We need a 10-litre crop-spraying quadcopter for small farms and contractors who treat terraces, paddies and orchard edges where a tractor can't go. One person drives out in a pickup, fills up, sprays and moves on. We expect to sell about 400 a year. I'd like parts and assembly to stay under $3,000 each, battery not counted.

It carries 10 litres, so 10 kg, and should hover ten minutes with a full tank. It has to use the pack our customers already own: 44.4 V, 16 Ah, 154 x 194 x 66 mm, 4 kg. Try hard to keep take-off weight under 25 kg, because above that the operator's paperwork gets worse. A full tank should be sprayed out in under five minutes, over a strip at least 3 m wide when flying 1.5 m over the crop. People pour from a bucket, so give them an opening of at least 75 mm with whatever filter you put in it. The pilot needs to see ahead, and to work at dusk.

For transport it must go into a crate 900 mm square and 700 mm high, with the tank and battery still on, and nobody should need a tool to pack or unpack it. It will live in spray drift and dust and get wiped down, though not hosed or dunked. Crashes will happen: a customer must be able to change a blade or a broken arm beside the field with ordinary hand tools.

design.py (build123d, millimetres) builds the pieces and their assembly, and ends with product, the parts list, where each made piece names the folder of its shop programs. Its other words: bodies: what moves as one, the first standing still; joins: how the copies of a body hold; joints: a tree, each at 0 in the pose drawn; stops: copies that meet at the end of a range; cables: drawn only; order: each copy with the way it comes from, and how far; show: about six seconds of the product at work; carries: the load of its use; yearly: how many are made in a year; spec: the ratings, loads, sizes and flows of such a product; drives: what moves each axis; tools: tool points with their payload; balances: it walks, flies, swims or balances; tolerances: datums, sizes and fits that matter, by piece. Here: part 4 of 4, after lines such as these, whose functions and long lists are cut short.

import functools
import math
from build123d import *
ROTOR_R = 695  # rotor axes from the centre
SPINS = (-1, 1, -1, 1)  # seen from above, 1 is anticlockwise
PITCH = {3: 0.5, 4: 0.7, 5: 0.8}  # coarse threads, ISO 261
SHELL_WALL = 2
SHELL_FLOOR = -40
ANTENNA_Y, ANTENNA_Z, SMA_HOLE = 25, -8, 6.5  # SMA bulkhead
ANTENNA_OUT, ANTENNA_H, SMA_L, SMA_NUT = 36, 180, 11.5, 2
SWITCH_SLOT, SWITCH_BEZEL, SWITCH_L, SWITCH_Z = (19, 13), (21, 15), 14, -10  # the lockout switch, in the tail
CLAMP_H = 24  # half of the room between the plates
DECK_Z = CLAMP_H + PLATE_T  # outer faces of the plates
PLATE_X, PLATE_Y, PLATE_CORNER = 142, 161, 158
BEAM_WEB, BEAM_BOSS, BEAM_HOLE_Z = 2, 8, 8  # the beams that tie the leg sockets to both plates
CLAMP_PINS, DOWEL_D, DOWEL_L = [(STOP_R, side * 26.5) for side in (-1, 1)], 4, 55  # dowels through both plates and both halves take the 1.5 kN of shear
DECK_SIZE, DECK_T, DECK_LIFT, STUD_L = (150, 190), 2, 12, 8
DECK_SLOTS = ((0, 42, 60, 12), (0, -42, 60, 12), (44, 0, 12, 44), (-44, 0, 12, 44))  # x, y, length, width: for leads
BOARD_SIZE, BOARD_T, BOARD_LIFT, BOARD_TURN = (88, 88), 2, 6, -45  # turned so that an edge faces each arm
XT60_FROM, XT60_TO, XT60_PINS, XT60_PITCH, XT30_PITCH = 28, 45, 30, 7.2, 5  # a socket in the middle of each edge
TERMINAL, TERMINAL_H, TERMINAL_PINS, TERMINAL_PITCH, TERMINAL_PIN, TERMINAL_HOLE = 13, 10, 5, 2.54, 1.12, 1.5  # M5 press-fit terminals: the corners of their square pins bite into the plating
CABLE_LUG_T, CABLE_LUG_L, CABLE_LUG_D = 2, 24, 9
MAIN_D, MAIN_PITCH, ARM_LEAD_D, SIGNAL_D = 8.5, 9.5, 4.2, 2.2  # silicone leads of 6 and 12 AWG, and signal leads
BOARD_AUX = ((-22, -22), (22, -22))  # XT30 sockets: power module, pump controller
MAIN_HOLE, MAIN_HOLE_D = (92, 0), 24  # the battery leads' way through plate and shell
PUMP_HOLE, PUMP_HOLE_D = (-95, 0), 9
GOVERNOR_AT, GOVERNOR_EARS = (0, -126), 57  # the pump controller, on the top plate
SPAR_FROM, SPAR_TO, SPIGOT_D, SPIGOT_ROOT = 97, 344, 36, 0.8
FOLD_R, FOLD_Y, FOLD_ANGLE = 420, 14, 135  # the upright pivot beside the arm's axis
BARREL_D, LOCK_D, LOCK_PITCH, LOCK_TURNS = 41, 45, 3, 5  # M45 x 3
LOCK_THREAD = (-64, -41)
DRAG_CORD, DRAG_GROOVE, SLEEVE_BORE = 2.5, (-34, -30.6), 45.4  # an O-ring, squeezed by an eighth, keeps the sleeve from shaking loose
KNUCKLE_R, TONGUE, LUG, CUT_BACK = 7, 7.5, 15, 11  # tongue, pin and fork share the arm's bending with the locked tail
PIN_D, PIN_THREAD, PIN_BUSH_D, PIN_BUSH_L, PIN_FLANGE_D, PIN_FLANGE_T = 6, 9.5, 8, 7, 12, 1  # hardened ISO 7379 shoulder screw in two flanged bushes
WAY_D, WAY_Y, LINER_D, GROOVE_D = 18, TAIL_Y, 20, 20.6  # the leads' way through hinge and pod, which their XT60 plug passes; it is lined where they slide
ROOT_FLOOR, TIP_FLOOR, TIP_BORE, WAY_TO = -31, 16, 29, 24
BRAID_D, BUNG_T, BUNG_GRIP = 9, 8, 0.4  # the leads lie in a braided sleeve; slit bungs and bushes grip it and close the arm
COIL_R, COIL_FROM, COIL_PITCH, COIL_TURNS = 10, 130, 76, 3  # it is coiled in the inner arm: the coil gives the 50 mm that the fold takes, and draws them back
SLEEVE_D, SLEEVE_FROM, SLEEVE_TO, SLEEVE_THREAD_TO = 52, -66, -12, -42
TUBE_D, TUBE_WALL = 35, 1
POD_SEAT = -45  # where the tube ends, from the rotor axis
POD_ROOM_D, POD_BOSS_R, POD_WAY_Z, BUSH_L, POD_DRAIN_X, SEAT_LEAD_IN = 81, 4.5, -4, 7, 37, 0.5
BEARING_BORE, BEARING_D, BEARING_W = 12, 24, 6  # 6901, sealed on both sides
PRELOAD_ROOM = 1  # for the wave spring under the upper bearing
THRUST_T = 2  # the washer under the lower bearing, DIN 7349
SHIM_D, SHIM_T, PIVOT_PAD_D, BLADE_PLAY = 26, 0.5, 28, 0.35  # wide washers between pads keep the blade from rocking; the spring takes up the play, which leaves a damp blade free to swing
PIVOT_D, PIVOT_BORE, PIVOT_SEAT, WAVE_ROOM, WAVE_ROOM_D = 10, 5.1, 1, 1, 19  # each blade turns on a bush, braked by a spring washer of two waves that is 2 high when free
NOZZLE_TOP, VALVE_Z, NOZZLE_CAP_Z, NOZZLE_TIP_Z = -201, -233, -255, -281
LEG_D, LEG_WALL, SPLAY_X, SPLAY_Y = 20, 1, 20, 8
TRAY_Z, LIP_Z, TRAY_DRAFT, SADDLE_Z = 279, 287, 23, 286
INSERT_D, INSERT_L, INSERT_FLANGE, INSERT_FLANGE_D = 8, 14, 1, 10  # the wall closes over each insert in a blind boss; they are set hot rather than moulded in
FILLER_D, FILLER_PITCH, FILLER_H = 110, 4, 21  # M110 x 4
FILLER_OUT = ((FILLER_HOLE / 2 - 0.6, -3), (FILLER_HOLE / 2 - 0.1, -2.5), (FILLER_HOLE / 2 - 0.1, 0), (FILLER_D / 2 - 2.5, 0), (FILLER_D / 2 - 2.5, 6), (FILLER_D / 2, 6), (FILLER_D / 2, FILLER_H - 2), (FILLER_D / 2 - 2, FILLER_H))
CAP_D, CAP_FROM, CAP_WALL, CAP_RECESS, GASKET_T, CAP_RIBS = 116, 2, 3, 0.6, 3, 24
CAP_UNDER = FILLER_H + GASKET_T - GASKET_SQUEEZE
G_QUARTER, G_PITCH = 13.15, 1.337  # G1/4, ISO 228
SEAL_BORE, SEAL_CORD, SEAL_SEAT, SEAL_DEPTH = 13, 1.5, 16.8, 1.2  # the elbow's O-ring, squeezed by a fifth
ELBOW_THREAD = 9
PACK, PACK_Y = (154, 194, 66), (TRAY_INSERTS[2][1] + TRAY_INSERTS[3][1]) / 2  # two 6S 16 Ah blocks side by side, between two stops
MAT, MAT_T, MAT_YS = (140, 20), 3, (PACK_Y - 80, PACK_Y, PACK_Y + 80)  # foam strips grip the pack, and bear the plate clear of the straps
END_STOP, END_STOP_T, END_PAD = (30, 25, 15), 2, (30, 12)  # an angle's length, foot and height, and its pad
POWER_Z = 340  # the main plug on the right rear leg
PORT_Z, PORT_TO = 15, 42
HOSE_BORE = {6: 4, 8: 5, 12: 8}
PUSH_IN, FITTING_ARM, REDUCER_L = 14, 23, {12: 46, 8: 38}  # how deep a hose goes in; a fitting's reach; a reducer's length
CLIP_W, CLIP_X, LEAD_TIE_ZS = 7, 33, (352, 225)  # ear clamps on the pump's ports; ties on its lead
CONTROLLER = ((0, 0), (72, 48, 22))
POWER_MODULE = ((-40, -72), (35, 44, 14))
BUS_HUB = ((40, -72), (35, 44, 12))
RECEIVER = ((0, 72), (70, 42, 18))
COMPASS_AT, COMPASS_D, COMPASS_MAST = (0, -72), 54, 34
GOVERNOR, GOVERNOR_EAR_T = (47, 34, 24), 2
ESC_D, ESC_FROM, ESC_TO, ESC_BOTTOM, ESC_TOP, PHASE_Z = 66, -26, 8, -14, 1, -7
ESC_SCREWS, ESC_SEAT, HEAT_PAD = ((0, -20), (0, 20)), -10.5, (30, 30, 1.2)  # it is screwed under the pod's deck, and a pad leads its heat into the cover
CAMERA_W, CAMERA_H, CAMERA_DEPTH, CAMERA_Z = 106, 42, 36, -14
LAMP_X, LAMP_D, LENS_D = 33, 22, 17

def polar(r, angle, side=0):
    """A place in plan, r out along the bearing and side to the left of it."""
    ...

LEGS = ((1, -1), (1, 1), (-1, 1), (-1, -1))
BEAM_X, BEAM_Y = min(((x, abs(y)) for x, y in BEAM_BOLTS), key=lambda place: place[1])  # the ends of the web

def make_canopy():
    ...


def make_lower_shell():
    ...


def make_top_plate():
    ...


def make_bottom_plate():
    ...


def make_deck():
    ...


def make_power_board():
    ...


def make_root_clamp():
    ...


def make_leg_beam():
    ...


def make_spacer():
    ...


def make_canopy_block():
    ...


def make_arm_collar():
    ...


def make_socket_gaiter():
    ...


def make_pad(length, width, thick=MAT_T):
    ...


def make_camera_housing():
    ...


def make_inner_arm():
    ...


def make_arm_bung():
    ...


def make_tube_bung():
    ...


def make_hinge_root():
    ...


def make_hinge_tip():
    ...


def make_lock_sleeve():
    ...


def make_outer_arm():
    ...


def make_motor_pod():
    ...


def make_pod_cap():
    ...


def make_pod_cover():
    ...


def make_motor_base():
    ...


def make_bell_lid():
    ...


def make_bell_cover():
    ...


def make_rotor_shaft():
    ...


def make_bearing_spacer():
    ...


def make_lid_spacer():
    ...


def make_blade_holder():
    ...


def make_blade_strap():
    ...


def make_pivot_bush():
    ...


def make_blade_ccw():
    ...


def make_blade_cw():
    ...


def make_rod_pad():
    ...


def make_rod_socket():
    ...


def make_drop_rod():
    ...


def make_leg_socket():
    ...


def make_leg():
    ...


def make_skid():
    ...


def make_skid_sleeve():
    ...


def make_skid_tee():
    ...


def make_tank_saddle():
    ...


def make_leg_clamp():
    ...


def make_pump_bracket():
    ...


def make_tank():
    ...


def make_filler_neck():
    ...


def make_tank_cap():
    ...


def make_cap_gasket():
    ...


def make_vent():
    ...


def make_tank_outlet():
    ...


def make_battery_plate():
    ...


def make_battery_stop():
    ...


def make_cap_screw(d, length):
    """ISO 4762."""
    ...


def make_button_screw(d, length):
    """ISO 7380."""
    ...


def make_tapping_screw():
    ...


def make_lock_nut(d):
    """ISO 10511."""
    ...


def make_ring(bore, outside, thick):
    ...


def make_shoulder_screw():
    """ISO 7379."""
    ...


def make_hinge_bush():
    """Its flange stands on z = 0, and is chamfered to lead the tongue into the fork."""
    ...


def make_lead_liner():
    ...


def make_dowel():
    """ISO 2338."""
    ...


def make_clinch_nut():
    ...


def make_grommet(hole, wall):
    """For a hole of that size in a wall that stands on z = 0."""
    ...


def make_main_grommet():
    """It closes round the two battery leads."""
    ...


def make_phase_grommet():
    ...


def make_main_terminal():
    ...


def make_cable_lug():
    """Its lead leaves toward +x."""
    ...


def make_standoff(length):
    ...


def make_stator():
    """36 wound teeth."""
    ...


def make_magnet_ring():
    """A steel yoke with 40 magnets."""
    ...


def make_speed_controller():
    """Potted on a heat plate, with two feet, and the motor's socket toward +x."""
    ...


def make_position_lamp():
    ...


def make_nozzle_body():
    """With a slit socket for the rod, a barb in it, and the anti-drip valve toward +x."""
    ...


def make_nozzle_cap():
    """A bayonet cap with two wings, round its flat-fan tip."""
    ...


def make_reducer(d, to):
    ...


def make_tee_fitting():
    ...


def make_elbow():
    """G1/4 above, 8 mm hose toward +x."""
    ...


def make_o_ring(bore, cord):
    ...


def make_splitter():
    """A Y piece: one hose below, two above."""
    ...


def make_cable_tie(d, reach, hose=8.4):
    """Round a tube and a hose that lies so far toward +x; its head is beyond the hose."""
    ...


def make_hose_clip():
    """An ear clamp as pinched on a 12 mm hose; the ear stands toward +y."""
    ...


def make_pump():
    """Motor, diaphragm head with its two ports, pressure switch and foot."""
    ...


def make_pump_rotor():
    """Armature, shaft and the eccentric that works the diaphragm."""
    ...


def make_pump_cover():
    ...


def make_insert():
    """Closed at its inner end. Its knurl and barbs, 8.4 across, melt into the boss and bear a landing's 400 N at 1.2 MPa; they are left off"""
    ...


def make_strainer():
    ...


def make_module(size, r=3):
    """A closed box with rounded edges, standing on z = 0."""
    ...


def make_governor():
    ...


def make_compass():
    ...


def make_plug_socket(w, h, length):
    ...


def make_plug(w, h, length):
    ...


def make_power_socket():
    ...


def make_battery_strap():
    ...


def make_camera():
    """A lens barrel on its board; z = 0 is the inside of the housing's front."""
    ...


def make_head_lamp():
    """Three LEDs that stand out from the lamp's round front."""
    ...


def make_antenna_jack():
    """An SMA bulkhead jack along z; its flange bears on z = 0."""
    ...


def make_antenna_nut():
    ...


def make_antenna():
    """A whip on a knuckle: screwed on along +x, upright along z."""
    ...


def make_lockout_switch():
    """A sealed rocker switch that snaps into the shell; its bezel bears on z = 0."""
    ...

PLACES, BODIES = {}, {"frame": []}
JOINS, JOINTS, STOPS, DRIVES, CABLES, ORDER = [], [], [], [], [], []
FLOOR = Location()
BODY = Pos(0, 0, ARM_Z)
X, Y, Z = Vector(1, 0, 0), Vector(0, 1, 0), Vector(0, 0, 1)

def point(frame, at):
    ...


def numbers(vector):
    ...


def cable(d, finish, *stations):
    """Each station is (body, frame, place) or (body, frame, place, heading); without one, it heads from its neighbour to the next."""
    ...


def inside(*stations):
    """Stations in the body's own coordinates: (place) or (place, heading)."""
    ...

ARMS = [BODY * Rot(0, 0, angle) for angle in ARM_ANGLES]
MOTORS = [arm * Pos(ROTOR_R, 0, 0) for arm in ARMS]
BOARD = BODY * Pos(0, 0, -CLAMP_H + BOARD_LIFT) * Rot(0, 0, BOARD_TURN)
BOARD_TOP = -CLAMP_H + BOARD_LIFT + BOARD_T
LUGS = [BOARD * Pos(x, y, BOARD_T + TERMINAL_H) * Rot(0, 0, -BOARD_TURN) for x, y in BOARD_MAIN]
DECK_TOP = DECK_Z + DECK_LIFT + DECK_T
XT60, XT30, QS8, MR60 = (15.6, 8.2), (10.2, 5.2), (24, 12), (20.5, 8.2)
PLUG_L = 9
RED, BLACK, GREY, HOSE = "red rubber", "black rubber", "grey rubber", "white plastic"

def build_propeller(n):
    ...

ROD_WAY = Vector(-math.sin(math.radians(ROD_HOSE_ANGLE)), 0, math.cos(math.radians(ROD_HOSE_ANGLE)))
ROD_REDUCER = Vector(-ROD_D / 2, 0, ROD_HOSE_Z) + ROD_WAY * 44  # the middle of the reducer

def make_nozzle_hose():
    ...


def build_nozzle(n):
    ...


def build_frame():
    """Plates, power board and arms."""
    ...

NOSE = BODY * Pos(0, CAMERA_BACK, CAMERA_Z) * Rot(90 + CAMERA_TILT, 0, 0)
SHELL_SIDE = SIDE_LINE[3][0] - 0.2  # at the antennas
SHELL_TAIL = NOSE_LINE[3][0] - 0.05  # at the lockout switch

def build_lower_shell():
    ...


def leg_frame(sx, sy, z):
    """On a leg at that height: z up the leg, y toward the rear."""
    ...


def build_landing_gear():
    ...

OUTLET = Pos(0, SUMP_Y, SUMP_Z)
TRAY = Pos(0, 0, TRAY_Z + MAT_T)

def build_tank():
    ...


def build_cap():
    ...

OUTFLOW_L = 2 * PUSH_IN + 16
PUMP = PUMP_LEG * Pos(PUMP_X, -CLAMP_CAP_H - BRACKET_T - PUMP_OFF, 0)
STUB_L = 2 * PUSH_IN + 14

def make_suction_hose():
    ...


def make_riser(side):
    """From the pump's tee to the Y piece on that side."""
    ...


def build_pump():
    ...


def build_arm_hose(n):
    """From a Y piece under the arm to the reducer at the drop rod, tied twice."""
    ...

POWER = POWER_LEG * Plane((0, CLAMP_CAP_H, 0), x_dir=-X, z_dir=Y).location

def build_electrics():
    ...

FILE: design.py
def lay_leads():
    # through each arm: a pair from its plug, a signal lead from the flight controller
    for n, (arm, (sx, sy)) in enumerate(zip(ARMS, LEGS), 1):
        fold = f"fold {n}"

        def run(y, z):
            coil = [("frame", arm, (COIL_FROM + k * COIL_PITCH / 4, y + polar(-COIL_R, 90 * k)[0], z + polar(-COIL_R, 90 * k)[1])) for k in range(4 * COIL_TURNS + 1)]
            return [*[("frame", arm, (x, y, z), X) for x in (SPAR_FROM, SPAR_FROM + BUNG_T)], *coil, *[("frame", arm, (FOLD_R + x, WAY_Y + y, z), X) for x in (ROOT_FLOOR, -CUT_BACK)],
                    *[(fold, arm, (FOLD_R + x, WAY_Y + y, z), X) for x in (CUT_BACK, WAY_TO)], *[(fold, arm, (ROTOR_R + x, y, POD_WAY_Z + z), X) for x in (POD_SEAT - BUNG_T, ESC_FROM)]]

        for side, finish in ((1, RED), (-1, BLACK)):
            cable(ARM_LEAD_D, finish, ("frame", arm, (XT60_TO + PLUG_L, side * XT60_PITCH / 2, BOARD_TOP + XT60[1] / 2), X), *run(0.8, side * ARM_LEAD_D / 2))
        cable(SIGNAL_D, GREY, *inside(((sx * CONTROLLER[1][0] / 2, sy * 12, DECK_TOP + 9), X * sx), ((sx * DECK_SLOTS[2][0], sy * 12, DECK_TOP + 1), -Z), (sx * DECK_SLOTS[2][0], sy * 18, 22)),
              ("frame", arm, (76, -2, 5)), *run(-1.8, 0))
        cable(BRAID_D - 0.1, "black fabric", *run(0, 0)[-6:-2])
    # battery, main plug and power board
    rear, high, bend = PACK_Y + PACK[1] / 2, TRAY.position.Z + 45, 3 * MAIN_D
    for lug, side, finish in zip(LUGS, (1, -1), (RED, BLACK)):
        y = side * MAIN_PITCH / 2
        cable(MAIN_D, finish, ("frame", lug, (CABLE_LUG_L, 0, CABLE_LUG_D / 2 + 0.5), X), *inside(((MAIN_HOLE[0] - bend, y, bend - CLAMP_H), X), ((MAIN_HOLE[0], y, -CLAMP_H), -Z), ((MAIN_HOLE[0], y, SHELL_FLOOR), -Z)),
              *inside(((86, 42, y - 70), Y), ((111, 67, y - 72), X)), ("frame", POWER, (-y, 22, 12), -Y))
    for z, x, reach, finish in ((-5, 62, 140, RED), (5, -62, 152, BLACK)):
        out = point(POWER, (0, z, 22 + 20)).X
        cable(MAIN_D, finish, ("frame", POWER, (0, z, 22 + 20), Z), ("frame", FLOOR, (out, reach, POWER_Z + z + 4), (0, 1, -0.2)), ("frame", FLOOR, (out - 38, reach + 38, high + z + 4), -X),
              ("frame", FLOOR, (x + 34, reach + 38, high + z + 4), -X), ("frame", FLOOR, (x, reach + 4, high), -Y), ("frame", FLOOR, (x, rear, high), -Y))
    # power module and pump controller
    taps = [point(BOARD, (x, y, BOARD_T + 9 + 6)) - BODY.position for x, y in BOARD_AUX]
    (px, py), (pw, pl, _) = POWER_MODULE
    cable(3, RED, *inside((taps[0], Z), (-26, -20, 18), ((-24, -38, DECK_TOP - 2), Z), ((-30, py + pl / 2, DECK_TOP + 10), -Y)))
    face, under = GOVERNOR_AT[1] + GOVERNOR[1] / 2, DECK_Z + DECK_LIFT - 3  # the controller's leads run under the deck
    cable(3, RED, *inside((taps[1], Z), ((2, -62, under), -Y), ((4, face, under), -Y)))
    cable(3.5, BLACK, *inside(((-12, face, under), Y), ((-12, -64, under), Y), (-36, -42, 12), (-72, -10, 0), ((*PUMP_HOLE, -CLAMP_H), -Z), ((*PUMP_HOLE, SHELL_FLOOR), -Z), ((-110, -36, -66), -Y)),
          *[("frame", leg_frame(-1, -1, z), (0, y, 0), -Z) for z, y in ((LEAD_TIE_ZS[0], -12), (SADDLE_Z, -23), (LEAD_TIE_ZS[1], -12))], ("frame", PUMP, (0, -2, 50), -Z))
    # signals
    (_, _), (cw, cl, _) = CONTROLLER
    (hx, hy), (_, hl, _) = BUS_HUB
    (_, ry), (rw, rl, _) = RECEIVER
    wire = DECK_TOP + 7
    cable(SIGNAL_D, GREY, *inside(((px - 4, py + pl / 2, wire), Y), ((-30, -cl / 2, wire + 8), Y)))
    cable(SIGNAL_D, GREY, *inside(((hx, hy + hl / 2, wire), Y), ((28, -cl / 2, wire), Y)))
    cable(SIGNAL_D, GREY, *inside(((-8, -cl / 2, wire + 8), -Y), ((-8, hy + 16, wire + 20), Z), ((-8, hy + 16, DECK_TOP + COMPASS_MAST), Z)))
    cable(SIGNAL_D, GREY, *inside(((0, cl / 2, wire), Y), ((0, ry - rl / 2, wire), Y)))
    cable(SIGNAL_D, GREY, *inside(((10, cl / 2, wire), Y), ((10, 41, DECK_TOP - 2), -Z), ((10, 52, 16), Y), ((0, SHELL_TAIL - SWITCH_L, SWITCH_Z), Y)))
    cable(SIGNAL_D, GREY, *inside(((14, -cl / 2, wire + 3), -Y), ((14, -40, DECK_TOP - 2), -Z), ((14, -52, DECK_Z + 3), -Y), ((16, face, under), -Y)))
    for side in (1, -1):
        cable(1.8, BLACK, *inside(((side * 24, ry - rl / 2, wire), -Y), ((side * 24, 42, DECK_TOP - 2), -Z), (side * 50, 26, 16), (side * 88, 8, 14),
                                  ((side * BEAM_X, 0, BEAM_HOLE_Z), X * side), ((side * (SHELL_SIDE - SHELL_WALL - 7.1), ANTENNA_Y, ANTENNA_Z), X * side)))
    cable(2.5, BLACK, *inside(((-12, ry - rl / 2, wire + 2), -Y), ((-12, 41, DECK_TOP - 2), -Z), ((-12, 20, 17), -Y), ((-12, -120, 10), -Y), ((0, -PLATE_Y, CAMERA_Z), -Y)),
          ("frame", NOSE, (0, 0, CAMERA_DEPTH - SHELL_WALL - 12), Z))
    for side in (1, -1):
        cable(1.2, RED, ("frame", NOSE, (side * 9.5, 0, CAMERA_DEPTH - SHELL_WALL - 6), X * side), ("frame", NOSE, (side * (LAMP_X - LAMP_D / 2 - 1.5), 0, CAMERA_DEPTH - SHELL_WALL - 5), X * side))


FOUR = (1, 2, 3, 4)
STEPS = [*build_frame(), *build_lower_shell(), *build_landing_gear(), *build_tank(), *build_cap(), *build_pump(),
         *[s for n in FOUR for s in build_nozzle(n) + build_arm_hose(n)], *build_electrics(), *[s for n in FOUR for s in build_propeller(n)]]
lay_leads()


def copies(name, piece):
    return [place * piece for place in PLACES[name]]


if __name__ == "__main__":
    assembly = Compound(children=[
        *copies("Inner arm", make_inner_arm()),  # Inner arm
        *copies("Arm collar", make_arm_collar()),  # Arm collar
        *copies("Hinge root", make_hinge_root()),  # Hinge root
        *copies("Lock sleeve", make_lock_sleeve()),  # Lock sleeve
        *copies("Hinge tip", make_hinge_tip()),  # Hinge tip
        *copies("Outer arm", make_outer_arm()),  # Outer arm
        *copies("Hinge pin", make_shoulder_screw()),  # Hinge pin
        *copies("Hinge bush", make_hinge_bush()),  # Hinge bush
        *copies("Sleeve ring", make_o_ring(BARREL_D, DRAG_CORD)),  # Sleeve ring
        *copies("Lead liner", make_lead_liner()),  # Lead liner
        *copies("Arm bung", make_arm_bung()),  # Arm bung
        *copies("Tube bung", make_tube_bung()),  # Tube bung
        *copies("Power board", make_power_board()),  # Power board
        *copies("Arm socket", make_plug_socket(*XT60, XT60_TO - XT60_FROM)),  # Arm socket
        *copies("Arm plug", make_plug(*XT60, PLUG_L)),  # Arm plug
        *copies("Aux socket", make_plug_socket(*XT30, 9)),  # Aux socket
        *copies("Aux plug", make_plug(*XT30, 6)),  # Aux plug
        *copies("Main terminal", make_main_terminal()),  # Main terminal
        *copies("Cable lug", make_cable_lug()),  # Cable lug
        *copies("Canopy block", make_canopy_block()),  # Canopy block
        *copies("Top plate", make_top_plate()),  # Top plate
        *copies("Deck standoff", make_standoff(DECK_LIFT)),  # Deck standoff
        *copies("Root clamp", make_root_clamp()),  # Root clamp
        *copies("Bottom plate", make_bottom_plate()),  # Bottom plate
        *copies("Clamp dowel", make_dowel()),  # Clamp dowel
        *copies("Clinch nut M4", make_clinch_nut()),  # Clinch nut M4
        *copies("Board standoff", make_standoff(BOARD_LIFT)),  # Board standoff
        *copies("Pump controller", make_governor()),  # Pump controller
        *copies("Leg beam", make_leg_beam()),  # Leg beam
        *copies("Spacer", make_spacer()),  # Spacer
        *copies("Lower shell", make_lower_shell()),  # Lower shell
        *copies("Socket gaiter", make_socket_gaiter()),  # Socket gaiter
        *copies("Camera housing", make_camera_housing()),  # Camera housing
        *copies("Camera", make_camera()),  # Camera
        *copies("Head lamp", make_head_lamp()),  # Head lamp
        *copies("Main grommet", make_main_grommet()),  # Main grommet
        *copies("Small grommet", make_grommet(PUMP_HOLE_D, SHELL_WALL)),  # Small grommet
        *copies("Antenna jack", make_antenna_jack()),  # Antenna jack
        *copies("Antenna nut", make_antenna_nut()),  # Antenna nut
        *copies("Antenna", make_antenna()),  # Antenna
        *copies("Lockout switch", make_lockout_switch()),  # Lockout switch
        *copies("Leg", make_leg()),  # Leg
        *copies("Skid tee", make_skid_tee()),  # Skid tee
        *copies("Leg socket", make_leg_socket()),  # Leg socket
        *copies("Skid", make_skid()),  # Skid
        *copies("Skid sleeve", make_skid_sleeve()),  # Skid sleeve
        *copies("Bell lid", make_bell_lid()),  # Bell lid
        *copies("Bell cover", make_bell_cover()),  # Bell cover
        *copies("Magnet ring", make_magnet_ring()),  # Magnet ring
        *copies("Rotor shaft", make_rotor_shaft()),  # Rotor shaft
        *copies("Motor base", make_motor_base()),  # Motor base
        *copies("Stator", make_stator()),  # Stator
        *copies("Motor pod", make_motor_pod()),  # Motor pod
        *copies("Bearing outer ring", make_ring(16.4, BEARING_D, BEARING_W)),  # Bearing outer ring
        *copies("Bearing inner ring", make_ring(BEARING_BORE, 15.8, BEARING_W)),  # Bearing inner ring
        *copies("Bearing spring", make_ring(19, BEARING_D - 0.5, PRELOAD_ROOM)),  # Bearing spring
        *copies("Lead bush", make_ring(BRAID_D, WAY_D + 0.4, BUSH_L)),  # Lead bush
        *copies("Pod cover", make_pod_cover()),  # Pod cover
        *copies("Speed controller", make_speed_controller()),  # Speed controller
        *copies("Phase plug", make_plug(*MR60, PLUG_L)),  # Phase plug
        *copies("Phase grommet", make_phase_grommet()),  # Phase grommet
        *copies("Thermal pad", make_pad(*HEAT_PAD)),  # Thermal pad
        *copies("Position lamp", make_position_lamp()),  # Position lamp
        *copies("Pod cap", make_pod_cap()),  # Pod cap
        *copies("Bearing spacer", make_bearing_spacer()),  # Bearing spacer
        *copies("Lid spacer", make_lid_spacer()),  # Lid spacer
        *copies("Thrust washer", make_ring(5.3, 15, THRUST_T)),  # Thrust washer
        *copies("Tank", make_tank()),  # Tank
        *copies("Filler neck", make_filler_neck()),  # Filler neck
        *copies("Tank outlet", make_tank_outlet()),  # Tank outlet
        *copies("Tank insert", make_insert()),  # Tank insert
        *copies("Outlet seal", make_o_ring(SEAL_BORE, SEAL_CORD)),  # Outlet seal
        *copies("Elbow", make_elbow()),  # Elbow
        *copies("Battery plate", make_battery_plate()),  # Battery plate
        *copies("Plate washer", make_ring(5.3, 15, MAT_T - INSERT_FLANGE)),  # Plate washer
        *copies("Battery mat", make_pad(*MAT)),  # Battery mat
        *copies("Battery stop", make_battery_stop()),  # Battery stop
        *copies("Stop pad", make_pad(*END_PAD)),  # Stop pad
        *copies("Tank saddle", make_tank_saddle()),  # Tank saddle
        *copies("Leg clamp", make_leg_clamp()),  # Leg clamp
        *copies("Tank cap", make_tank_cap()),  # Tank cap
        *copies("Cap gasket", make_cap_gasket()),  # Cap gasket
        *copies("Vent", make_vent()),  # Vent
        *copies("Strainer", make_strainer()),  # Strainer
        *copies("Pump bracket", make_pump_bracket()),  # Pump bracket
        *copies("Pump", make_pump()),  # Pump
        *copies("Pump rotor", make_pump_rotor()),  # Pump rotor
        *copies("Pump cover", make_pump_cover()),  # Pump cover
        *copies("Outlet hose", make_ring(HOSE_BORE[8], 8, STUB_L)),  # Outlet hose
        *copies("Suction reducer", make_reducer(12, 8)),  # Suction reducer
        *copies("Pump hose", make_ring(HOSE_BORE[12], 12, OUTFLOW_L)),  # Pump hose
        *copies("Tee", make_tee_fitting()),  # Tee
        *copies("Suction hose", make_suction_hose()),  # Suction hose
        *copies("Right riser", make_riser(1)),  # Right riser
        *copies("Left riser", make_riser(-1)),  # Left riser
        *copies("Y piece", make_splitter()),  # Y piece
        *copies("Leg tie", make_cable_tie(LEG_D, 22, 13)),  # Leg tie
        *copies("Riser tie", make_cable_tie(8, 19, 9.4)),  # Riser tie
        *copies("Lead tie", make_cable_tie(LEG_D, 12, 4.2)),  # Lead tie
        *copies("Hose clip", make_hose_clip()),  # Hose clip
        *copies("Rod socket", make_rod_socket()),  # Rod socket
        *copies("Drop rod", make_drop_rod()),  # Drop rod
        *copies("Nozzle body", make_nozzle_body()),  # Nozzle body
        *copies("Nozzle cap", make_nozzle_cap()),  # Nozzle cap
        *copies("Nozzle hose", make_nozzle_hose()),  # Nozzle hose
        *copies("Nozzle reducer", make_reducer(8, 6)),  # Nozzle reducer
        *copies("Rod pad", make_rod_pad()),  # Rod pad
        *copies("Root tie", make_cable_tie(BARREL_D, BARREL_D / 2 + 4.2)),  # Root tie
        *copies("Tube tie", make_cable_tie(TUBE_D, TUBE_D / 2 + 4.2)),  # Tube tie
        *copies("Deck", make_deck()),  # Deck
        *copies("Controller pad", make_pad(*CONTROLLER[1][:2])),  # Controller pad
        *copies("Flight controller", make_module(CONTROLLER[1])),  # Flight controller
        *copies("Power module", make_module(POWER_MODULE[1])),  # Power module
        *copies("Bus hub", make_module(BUS_HUB[1])),  # Bus hub
        *copies("Receiver", make_module(RECEIVER[1])),  # Receiver
        *copies("Satellite receiver", make_compass()),  # Satellite receiver
        *copies("Power socket", make_power_socket()),  # Power socket
        *copies("Battery plug", make_plug(*QS8, 20)),  # Battery plug
        *copies("Battery", make_module(PACK, 5)),  # Battery
        *copies("Battery strap", make_battery_strap()),  # Battery strap
        *copies("Canopy", make_canopy()),  # Canopy
        *copies("Blade holder", make_blade_holder()),  # Blade holder
        *copies("Pivot bush", make_pivot_bush()),  # Pivot bush
        *copies("Wave spring", make_ring(PIVOT_D + 0.5, WAVE_ROOM_D - 1, WAVE_ROOM)),  # Wave spring
        *copies("Blade washer", make_ring(PIVOT_D + 0.2, SHIM_D, SHIM_T)),  # Blade washer
        *copies("Blade CW", make_blade_cw()),  # Blade CW
        *copies("Blade strap", make_blade_strap()),  # Blade strap
        *copies("Blade CCW", make_blade_ccw()),  # Blade CCW
        *copies("Button screw M3x5", make_button_screw(3, 5)),  # Button screw M3x5
        *copies("Button screw M3x8", make_button_screw(3, 8)),  # Button screw M3x8
        *copies("Button screw M4x6", make_button_screw(4, 6)),  # Button screw M4x6
        *copies("Button screw M5x10", make_button_screw(5, 10)),  # Button screw M5x10
        *copies("Button screw M5x12", make_button_screw(5, 12)),  # Button screw M5x12
        *copies("Lock nut M3", make_lock_nut(3)),  # Lock nut M3
        *copies("Lock nut M4", make_lock_nut(4)),  # Lock nut M4
        *copies("Lock nut M5", make_lock_nut(5)),  # Lock nut M5
        *copies("Screw M3x12", make_cap_screw(3, 12)),  # Screw M3x12
        *copies("Screw M3x14", make_cap_screw(3, 14)),  # Screw M3x14
        *copies("Screw M3x20", make_cap_screw(3, 20)),  # Screw M3x20
        *copies("Screw M3x5", make_cap_screw(3, 5)),  # Screw M3x5
        *copies("Screw M3x6", make_cap_screw(3, 6)),  # Screw M3x6
        *copies("Screw M3x8", make_cap_screw(3, 8)),  # Screw M3x8
        *copies("Screw M4x12", make_cap_screw(4, 12)),  # Screw M4x12
        *copies("Screw M4x16", make_cap_screw(4, 16)),  # Screw M4x16
        *copies("Screw M4x30", make_cap_screw(4, 30)),  # Screw M4x30
        *copies("Screw M4x35", make_cap_screw(4, 35)),  # Screw M4x35
        *copies("Screw M4x60", make_cap_screw(4, 60)),  # Screw M4x60
        *copies("Screw M5x20", make_cap_screw(5, 20)),  # Screw M5x20
        *copies("Screw M5x35", make_cap_screw(5, 35)),  # Screw M5x35
        *copies("Screw M5x45", make_cap_screw(5, 45)),  # Screw M5x45
        *copies("Tapping screw 2.9x9.5", make_tapping_screw()),  # Tapping screw 2.9x9.5
    ])


def made(material, finish, folder, **more):
    return {"folder": folder, "material": material, "finish": finish, **more}


def bought(name, finish, material, grams, **more):
    return {"bought": name, "finish": finish, "material": material, "grams": grams, **more}


def thread(male, d, pitch, start, end):
    return {"male": male, "d": d, "pitch": pitch, "from": list(start), "to": list(end)}


ALU, HARD_ALU, PROFILE = "aluminium 6061-T6", "aluminium 7075-T6", "aluminium 6063-T6"
LAMINATE = "phenolic laminate"
SPONGE = "#2e2b28 rubber"  # the foam is closed-cell EPDM
ORANGE, ANODISED, NATURAL, CARBON, DARK, WHITE = "#f78a10 plastic", "black anodised", "#c4c6c8 anodised", "#262422 anodised", "#1a1a1a plastic", "#f3f0ea plastic"
MOTOR, PUMP_UNIT, NOZZLE = "frameless outrunner motor 8120, 100 rpm/V, 12S, 2.5 kW", "diaphragm pump with brushed motor 12 V 60 W, 5 L/min, and pressure switch", "spray nozzle with anti-drip valve, bayonet cap and flat-fan tip 110-015"
FASTENERS = {name: {"bought": f"{standard} {name.rpartition(' ')[2]}", "finish": "stainless steel", "material": "stainless steel 304"} for name in PLACES for start, standard in (("Screw ", "ISO4762"), ("Button screw ", "ISO7380"), ("Lock nut ", "ISO10511"), ("Tapping screw ", "TAPPING"))
             if name.startswith(start)}
STOWED = {k: v for joint in JOINTS if joint["name"].startswith("fold") for k, v in joint["after"].items()}

product = {
    "name": "10 L agricultural spraying quadcopter",
    "yearly": 400,
    "pieces": {
        "Canopy": made("ABS", ORANGE, "canopy"),
        "Lower shell": made("ABS", ORANGE, "lower_shell"),
        "Top plate": made(HARD_ALU, CARBON, "top_plate"),
        "Bottom plate": made(HARD_ALU, CARBON, "bottom_plate"),
        "Deck": made(LAMINATE, DARK, "deck"),
        "Power board": made("FR4", "green", "power_board"),
        "Root clamp": made(PROFILE, ANODISED, "root_clamp"),
        "Leg beam": made(PROFILE, NATURAL, "leg_beam"),
        "Spacer": made(ALU, "aluminium", "spacer"),
        "Canopy block": made(ALU, "aluminium", "canopy_block"),
        "Arm collar": made("rubber EPDM", "black rubber", "arm_collar"),
        "Camera housing": made("ASA", DARK, "camera_housing"),
        "Socket gaiter": made("rubber EPDM", "black rubber", "socket_gaiter"),
        "Inner arm": made("aluminium A356", "#2b2826 paint", "inner_arm"),
        "Arm bung": made("foam", SPONGE, "arm_bung"),
        "Tube bung": made("foam", SPONGE, "tube_bung"),
        "Hinge root": made(HARD_ALU, ANODISED, "hinge_root", threads=[thread(True, LOCK_D, LOCK_PITCH, (LOCK_THREAD[0], 0, 0), (LOCK_THREAD[1], 0, 0))]),
        "Hinge tip": made(HARD_ALU, ANODISED, "hinge_tip"),
        "Lock sleeve": made(HARD_ALU, ANODISED, "lock_sleeve", threads=[thread(False, LOCK_D, LOCK_PITCH, (0, 0, SLEEVE_FROM), (0, 0, SLEEVE_THREAD_TO))]),
        "Outer arm": made(HARD_ALU, CARBON, "outer_arm"),
        "Motor pod": made(ALU, ANODISED, "motor_pod"),
        "Pod cap": made(PROFILE, ANODISED, "pod_cap"),
        "Pod cover": made(ALU, ANODISED, "pod_cover"),
        "Motor base": made(ALU, NATURAL, "motor_base"),
        "Bell lid": made(ALU, ANODISED, "bell_lid"),
        "Bell cover": made(ALU, ANODISED, "bell_cover"),
        "Rotor shaft": made("stainless steel 303", "stainless steel", "rotor_shaft"),
        "Bearing spacer": made(ALU, "aluminium", "bearing_spacer"),
        "Lid spacer": made(ALU, "aluminium", "lid_spacer"),
        "Blade holder": made(HARD_ALU, NATURAL, "blade_holder"),
        "Blade strap": made(HARD_ALU, ANODISED, "blade_strap"),
        "Pivot bush": made("stainless steel 303", "stainless steel", "pivot_bush"),
        "Blade CCW": made("PA6-GF30", DARK, "blade_ccw"),
        "Blade CW": made("PA6-GF30", DARK, "blade_cw"),
        "Rod pad": made("rubber EPDM", "black rubber", "rod_pad"),
        "Rod socket": made(ALU, ANODISED, "rod_socket"),
        "Drop rod": made(HARD_ALU, CARBON, "drop_rod"),
        "Leg socket": made(ALU, ANODISED, "leg_socket"),
        "Leg": made(HARD_ALU, CARBON, "leg"),
        "Skid": made(HARD_ALU, CARBON, "skid"),
        "Skid sleeve": made("foam", SPONGE, "skid_sleeve"),
        "Skid tee": made("PA6-GF30", DARK, "skid_tee"),
        "Tank saddle": made(PROFILE, ANODISED, "tank_saddle"),
        "Leg clamp": made(PROFILE, ANODISED, "leg_clamp"),
        "Pump bracket": made(HARD_ALU, ANODISED, "pump_bracket"),
        "Tank": made("HDPE", WHITE, "tank"),  # translucent

        "Filler neck": made("HDPE", WHITE, "filler_neck", threads=[thread(True, FILLER_D, FILLER_PITCH, (0, 0, FILLER_OUT[5][1]), (0, 0, FILLER_H))]),
        "Tank cap": made("PP", "#0a5fd0 plastic", "tank_cap", threads=[thread(False, FILLER_D, FILLER_PITCH, (0, 0, CAP_FROM), (0, 0, CAP_UNDER - 5))]),
        "Cap gasket": made("foam", "white rubber", "cap_gasket"),  # closed-cell polyethylene
        "Vent": made("TPE", "white plastic", "vent"),
        "Tank outlet": made("HDPE", WHITE, "tank_outlet"),
        "Battery plate": made(LAMINATE, DARK, "battery_plate"),
        "Battery mat": made("foam", SPONGE, "battery_mat"),
        "Battery stop": made(PROFILE, NATURAL, "battery_stop"),
        "Stop pad": made("foam", SPONGE, "stop_pad"),
        "Controller pad": made("foam", SPONGE, "controller_pad"),
        "Stator": bought(MOTOR, "copper", "electrical steel and copper", 340),
        "Magnet ring": bought(MOTOR, ANODISED, "steel and NdFeB", 115),
        "Bearing outer ring": {"bought": "BEARING 6901"},
        "Bearing inner ring": {"bought": "BEARING 6901"},
        "Thrust washer": bought("heavy washer DIN 7349 5.3 x 15 x 2", "stainless steel", "stainless steel 304", 2.4),
        "Bearing spring": bought("wave spring washer 19 x 23.5 x 0.3, three waves, free height 2, 37 N at 1", "stainless steel", "stainless spring steel 301", 0.4),
        "Blade washer": bought("nylon shim washer 10.2 x 26 x 0.5", DARK, "PA6", 0.3),
        "Plate washer": bought("heavy washer DIN 7349 5.3 x 15 x 2", "stainless steel", "stainless steel 304", 2.4),
        "Hinge pin": bought(f"shoulder screw ISO 7379 {PIN_D} x {2 * LUG}, M5, hardened to 40 HRC", "stainless steel", "stainless steel 420", 10, threads=[thread(True, 5, PITCH[5], (0, 0, -2 * LUG), (0, 0, -2 * LUG - PIN_THREAD))]),
        "Hinge bush": bought("flanged plain bush 6 x 8 x 8, flange 12 x 1", "bronze", "phosphor bronze", 2.1),
        "Sleeve ring": {"bought": f"ORING {BARREL_D}x{DRAG_CORD}", "material": "rubber EPDM"},
        "Lead liner": bought(f"plastic sleeve bush {WAY_D} x {LINER_D} x {-CUT_BACK - ROOT_FLOOR}", DARK, "acetal (POM)", 1.7),
        "Clamp dowel": {"bought": f"ISO2338 {DOWEL_D}x{DOWEL_L}", "finish": "stainless steel", "material": "stainless steel 303"},
        "Clinch nut M4": {"bought": "CLINCH M4", "finish": "stainless steel", "material": "stainless steel 420"},
        "Wave spring": bought("wave spring washer 10.5 x 18 x 0.3, two waves, free height 2, 26 N at 1", "stainless steel", "stainless spring steel 301", 0.4),
        "Speed controller": bought("potted FOC speed controller 12S 80 A", "#303030 plastic", "FR4 and resin", 75),
        "Phase plug": bought("three-pole plug MR60, 60 A", "#e8b818 plastic", "PA6", 5),
        "Phase grommet": bought("slit three-lead grommet for a 24 x 10 slot", "black rubber", "rubber EPDM", 1),
        "Thermal pad": bought("thermal gap pad 30 x 30 x 1.2, 3 W/m K", "grey rubber", "silicone", 3),
        "Position lamp": bought("LED position lamp 5 V 0.5 W", "white plastic", "PC", 5),
        "Nozzle body": bought(NOZZLE, DARK, "acetal (POM)", 32),
        "Nozzle cap": bought(NOZZLE, "#0c9c48 plastic", "acetal (POM)", 8),
        "Pump": bought(PUMP_UNIT, DARK, "PA6-GF30", 280),
        "Pump rotor": bought(PUMP_UNIT, "copper", "electrical steel and copper", 95),
        "Pump cover": bought(PUMP_UNIT, "#f5d410 plastic", "PA6-GF30", 15),
        "Elbow": bought("push-in swivel elbow G1/4 x 8 mm", DARK, "PBT-GF30", 16, threads=[thread(True, G_QUARTER, G_PITCH, (0, 0, 0), (0, 0, ELBOW_THREAD))]),
        "Outlet seal": {"bought": f"ORING {SEAL_BORE}x{SEAL_CORD}", "material": "rubber FKM"},
        "Suction reducer": bought("push-in reducer 12 to 8 mm", DARK, "PBT-GF30", 12),
        "Nozzle reducer": bought("push-in reducer 8 to 6 mm", DARK, "PBT-GF30", 7),
        "Tee": bought("push-in tee 8, 12, 8 mm", DARK, "PBT-GF30", 16),
        "Y piece": bought("push-in Y piece 8 mm", DARK, "PBT-GF30", 11),
        **{name: bought(f"polyurethane hose {d} x {HOSE_BORE[d]}", HOSE, "TPU", grams, flexible=True, tube=d)
           for name, d, grams in (("Outlet hose", 8, 2), ("Suction hose", 12, 11), ("Pump hose", 12, 2), ("Right riser", 8, 31), ("Left riser", 8, 9), ("Nozzle hose", 6, 3))},
        **{name: bought("cable tie 4 x 200", DARK, "PA6", 1, flexible=True) for name in ("Root tie", "Tube tie", "Leg tie", "Riser tie", "Lead tie")},
        "Hose clip": bought("stepless ear clamp 13.3 x 7", "stainless steel", "stainless steel 304", 1.5),
        "Tank insert": bought("blind knurled heat-set insert M5 x 14", "stainless steel", "stainless steel 303", 3.8, threads=[thread(False, 5, 0.8, (0, 0, INSERT_FLANGE), (0, 0, INSERT_FLANGE + 1.5 - INSERT_L))]),
        "Strainer": bought("filler strainer 97 mm, 50 mesh", "stainless steel", "stainless steel 316", 18),
        "Battery": bought("lithium polymer pack 12S 44.4 V 16 Ah, 15C, with fuse, protection and thermistor", "white plastic", "lithium polymer", 4000),
        "Battery strap": bought("hook-and-loop strap 20 x 600 with buckle", "light grey plastic", "fabric", 12, flexible=True),
        "Power socket": bought("anti-spark socket QS8-S in a flanged holder, 110 A, 300 A peak", DARK, "PA6", 24),
        "Battery plug": bought("anti-spark plug QS8-S, 110 A, 300 A peak", DARK, "PA6", 16),
        "Main terminal": bought("press-fit power terminal M5, 25 pins, 250 A", "tin", "brass", 13, threads=[thread(False, 5, PITCH[5], (0, 0, TERMINAL_H), (0, 0, 0.5))]),
        "Cable lug": bought("tubular cable lug 16 mm2, M5", "tin", "copper", 6),
        "Arm socket": bought("board socket XT60PW, 60 A", "#e8b818 plastic", "PA6", 5),
        "Arm plug": bought("plug XT60, 60 A", "#e8b818 plastic", "PA6", 4),
        "Aux socket": bought("board socket XT30UPB, 15 A", "#e8b818 plastic", "PA6", 1),
        "Aux plug": bought("plug XT30U, 15 A", "#e8b818 plastic", "PA6", 1),
        **{name: bought(f"hexagon standoff M3 x {length}, male and female", "brass", "brass", grams, threads=[thread(True, 3, 0.5, (0, 0, 0), (0, 0, -STUD_L)), thread(False, 3, 0.5, (0, 0, length), (0, 0, length - min(length - 1, 7)))])
           for name, length, grams in (("Board standoff", BOARD_LIFT, 1.4), ("Deck standoff", DECK_LIFT, 2.6))},
        "Pump controller": bought("step-down pump controller 15-60 V to 12 V 6 A", DARK, "ABS", 72),
        "Flight controller": bought("flight controller with gyros, accelerometers and barometer, 5 V 3 W", "#34363a paint", "aluminium", 87),
        "Power module": bought("power module 11-60 V to 5 V 3 A and 12 V 2 A", "#34363a paint", "aluminium", 41),
        "Bus hub": bought("CAN bus hub 5 V", DARK, "ABS", 25),
        "Receiver": bought("radio receiver and video link 2.4 GHz, 12 V 5 W", "#34363a paint", "aluminium", 60),
        "Satellite receiver": bought("GNSS receiver and compass on a mast, 5 V 1 W", WHITE, "ABS", 45),
        "Camera": bought("FPV camera 19 mm, 12 V 1 W, with lamp outputs", "#4a4a4e plastic", "PC", 12),
        "Head lamp": bought("LED lamp 22 mm, 12 V 1.5 W", "white plastic", "PC", 7),
        "Main grommet": bought(f"slit two-lead grommet for a {MAIN_HOLE_D} mm hole", "black rubber", "rubber EPDM", 1.6),
        "Small grommet": bought(f"grommet for a {PUMP_HOLE_D} mm hole", "black rubber", "rubber EPDM", 0.4),
        "Lead bush": bought(f"slit cable bush {BRAID_D} x {WAY_D} x {BUSH_L}", "black rubber", "rubber EPDM", 1.6),
        "Antenna jack": bought("SMA bulkhead jack", "brass", "brass", 3, threads=[thread(True, 6.35, 0.706, (0, 0, 0), (0, 0, SMA_L))]),
        "Antenna nut": bought("panel nut 1/4-36 UNS", "brass", "brass", 0.4, threads=[thread(False, 6.35, 0.706, (0, 0, 0), (0, 0, SMA_NUT))]),
        "Antenna": bought("whip antenna 2.4 GHz 5 dBi with SMA plug", DARK, "TPE", 18, threads=[thread(False, 6.35, 0.706, (0, 0, 0), (9, 0, 0))]),
        "Lockout switch": bought("sealed snap-in rocker switch 21 x 15, for a 19 x 13 slot", "#d01818 plastic", "PA6", 5),
        **FASTENERS,
    },
    "tolerances": {"together": [["Top plate", "Bottom plate"]]},
    "bodies": BODIES,
    # Every screw that has no lock nut goes into its metal thread with threadlocker, or with a nylon patch where it passes through ABS; the lower bearings, the stators and the dowels are set in retaining compound.
    # "press" on a hose is a barb or a push-in collet, on a plug its sprung contacts, and on a tank insert a hot press; "glue" under a module is an adhesive pad; "tie" on a battery strap is hook and loop
    "joins": JOINS,
    "joints": JOINTS,
    "stops": STOPS,
    "drives": DRIVES,
    "tools": [{"on": "Tank-1", "at": [0, 0, 220], "payload_kg": 10}],
    "balances": True,
    # Supply: one 12S pack, 44.4 V, 82 A in hover, about 151 A at the thrust cap and 220 A at full thrust, through the anti-spark plug (which cuts everything), 6 AWG leads and bolted lugs to the power board.
    # 44.4 V, 4 x 20 A (55 A peak): power board, XT60, 12 AWG pair through each arm, speed controller, MR60, three 12 AWG phases (27 A, 53 A peak) to the stator; each position lamp hangs on its speed controller.
    # 12 V, 6 A: power board, 5 A fuse, XT30, pump controller, twin lead down the left front leg to the pump's pressure switch and motor.
    # 5 V, 3 A and 12 V, 2 A: power board, 2 A fuse, XT30, power module, flight controller; from there bus hub and satellite receiver, radio receiver, camera and its two lamps.
    # Signals: flight controller to each speed controller and to the pump controller; receiver to both antennas; lockout switch to flight controller. No encoders, brakes or wired stop: the pilot disarms by radio.
    "cables": CABLES,
    "order": ORDER + STEPS,
    "show": [
        {"move": STOWED, "seconds": 0.8},
        {"move": {f"fold {n}": FOLD_ANGLE for n in FOUR}, "seconds": 1.2},
        {"move": {f"fold {n}": 0 for n in FOUR}, "seconds": 1.2},
        {"move": {name: 0 for name in STOWED}, "seconds": 0.8},
        {"light": True, "seconds": 0.2},
        {"move": {**{f"rotor {n}": 1800 * spin for n, spin in zip(FOUR, SPINS)}, "pump": 1440}, "seconds": 2.5, "steady": True},
    ],
    "carries": [{"on": ["Tank-1"], "newtons": 98}],
    "spec": {
        "grams": 15500,  # dry, with its battery: the budget, from frame 6.5, drives 4.5, electronics 0.5 and battery 4 kg; the pieces add up to about 17.7 kg without leads
        "volts": 44.4,
        "watts": 3400,
        "run_hours": 0.17,  # the aim, in hover with a full tank; 9.4 minutes are expected
        "loads": [{"on": f"Motor pod-{n}", "newtons": 135, "way": [0, 0, 1], "at": numbers(MOTORS[n - 1].position)} for n in FOUR],  # full thrust
        "flows": [{"of": "water", "bar": 0.02, "in": numbers(point(OUTLET, (0, 0, 40))), "out": numbers(point(PUMP, (PORT_TO - PUSH_IN, 0, PORT_Z))), "bore": 4},
                  {"of": "water", "bar": 3, "in": numbers(point(MOTORS[0], ROD_REDUCER + ROD_WAY * 8)), "out": numbers(point(MOTORS[0], (0, 0, NOZZLE_TIP_Z + 3))), "bore": 1}],
    },
}
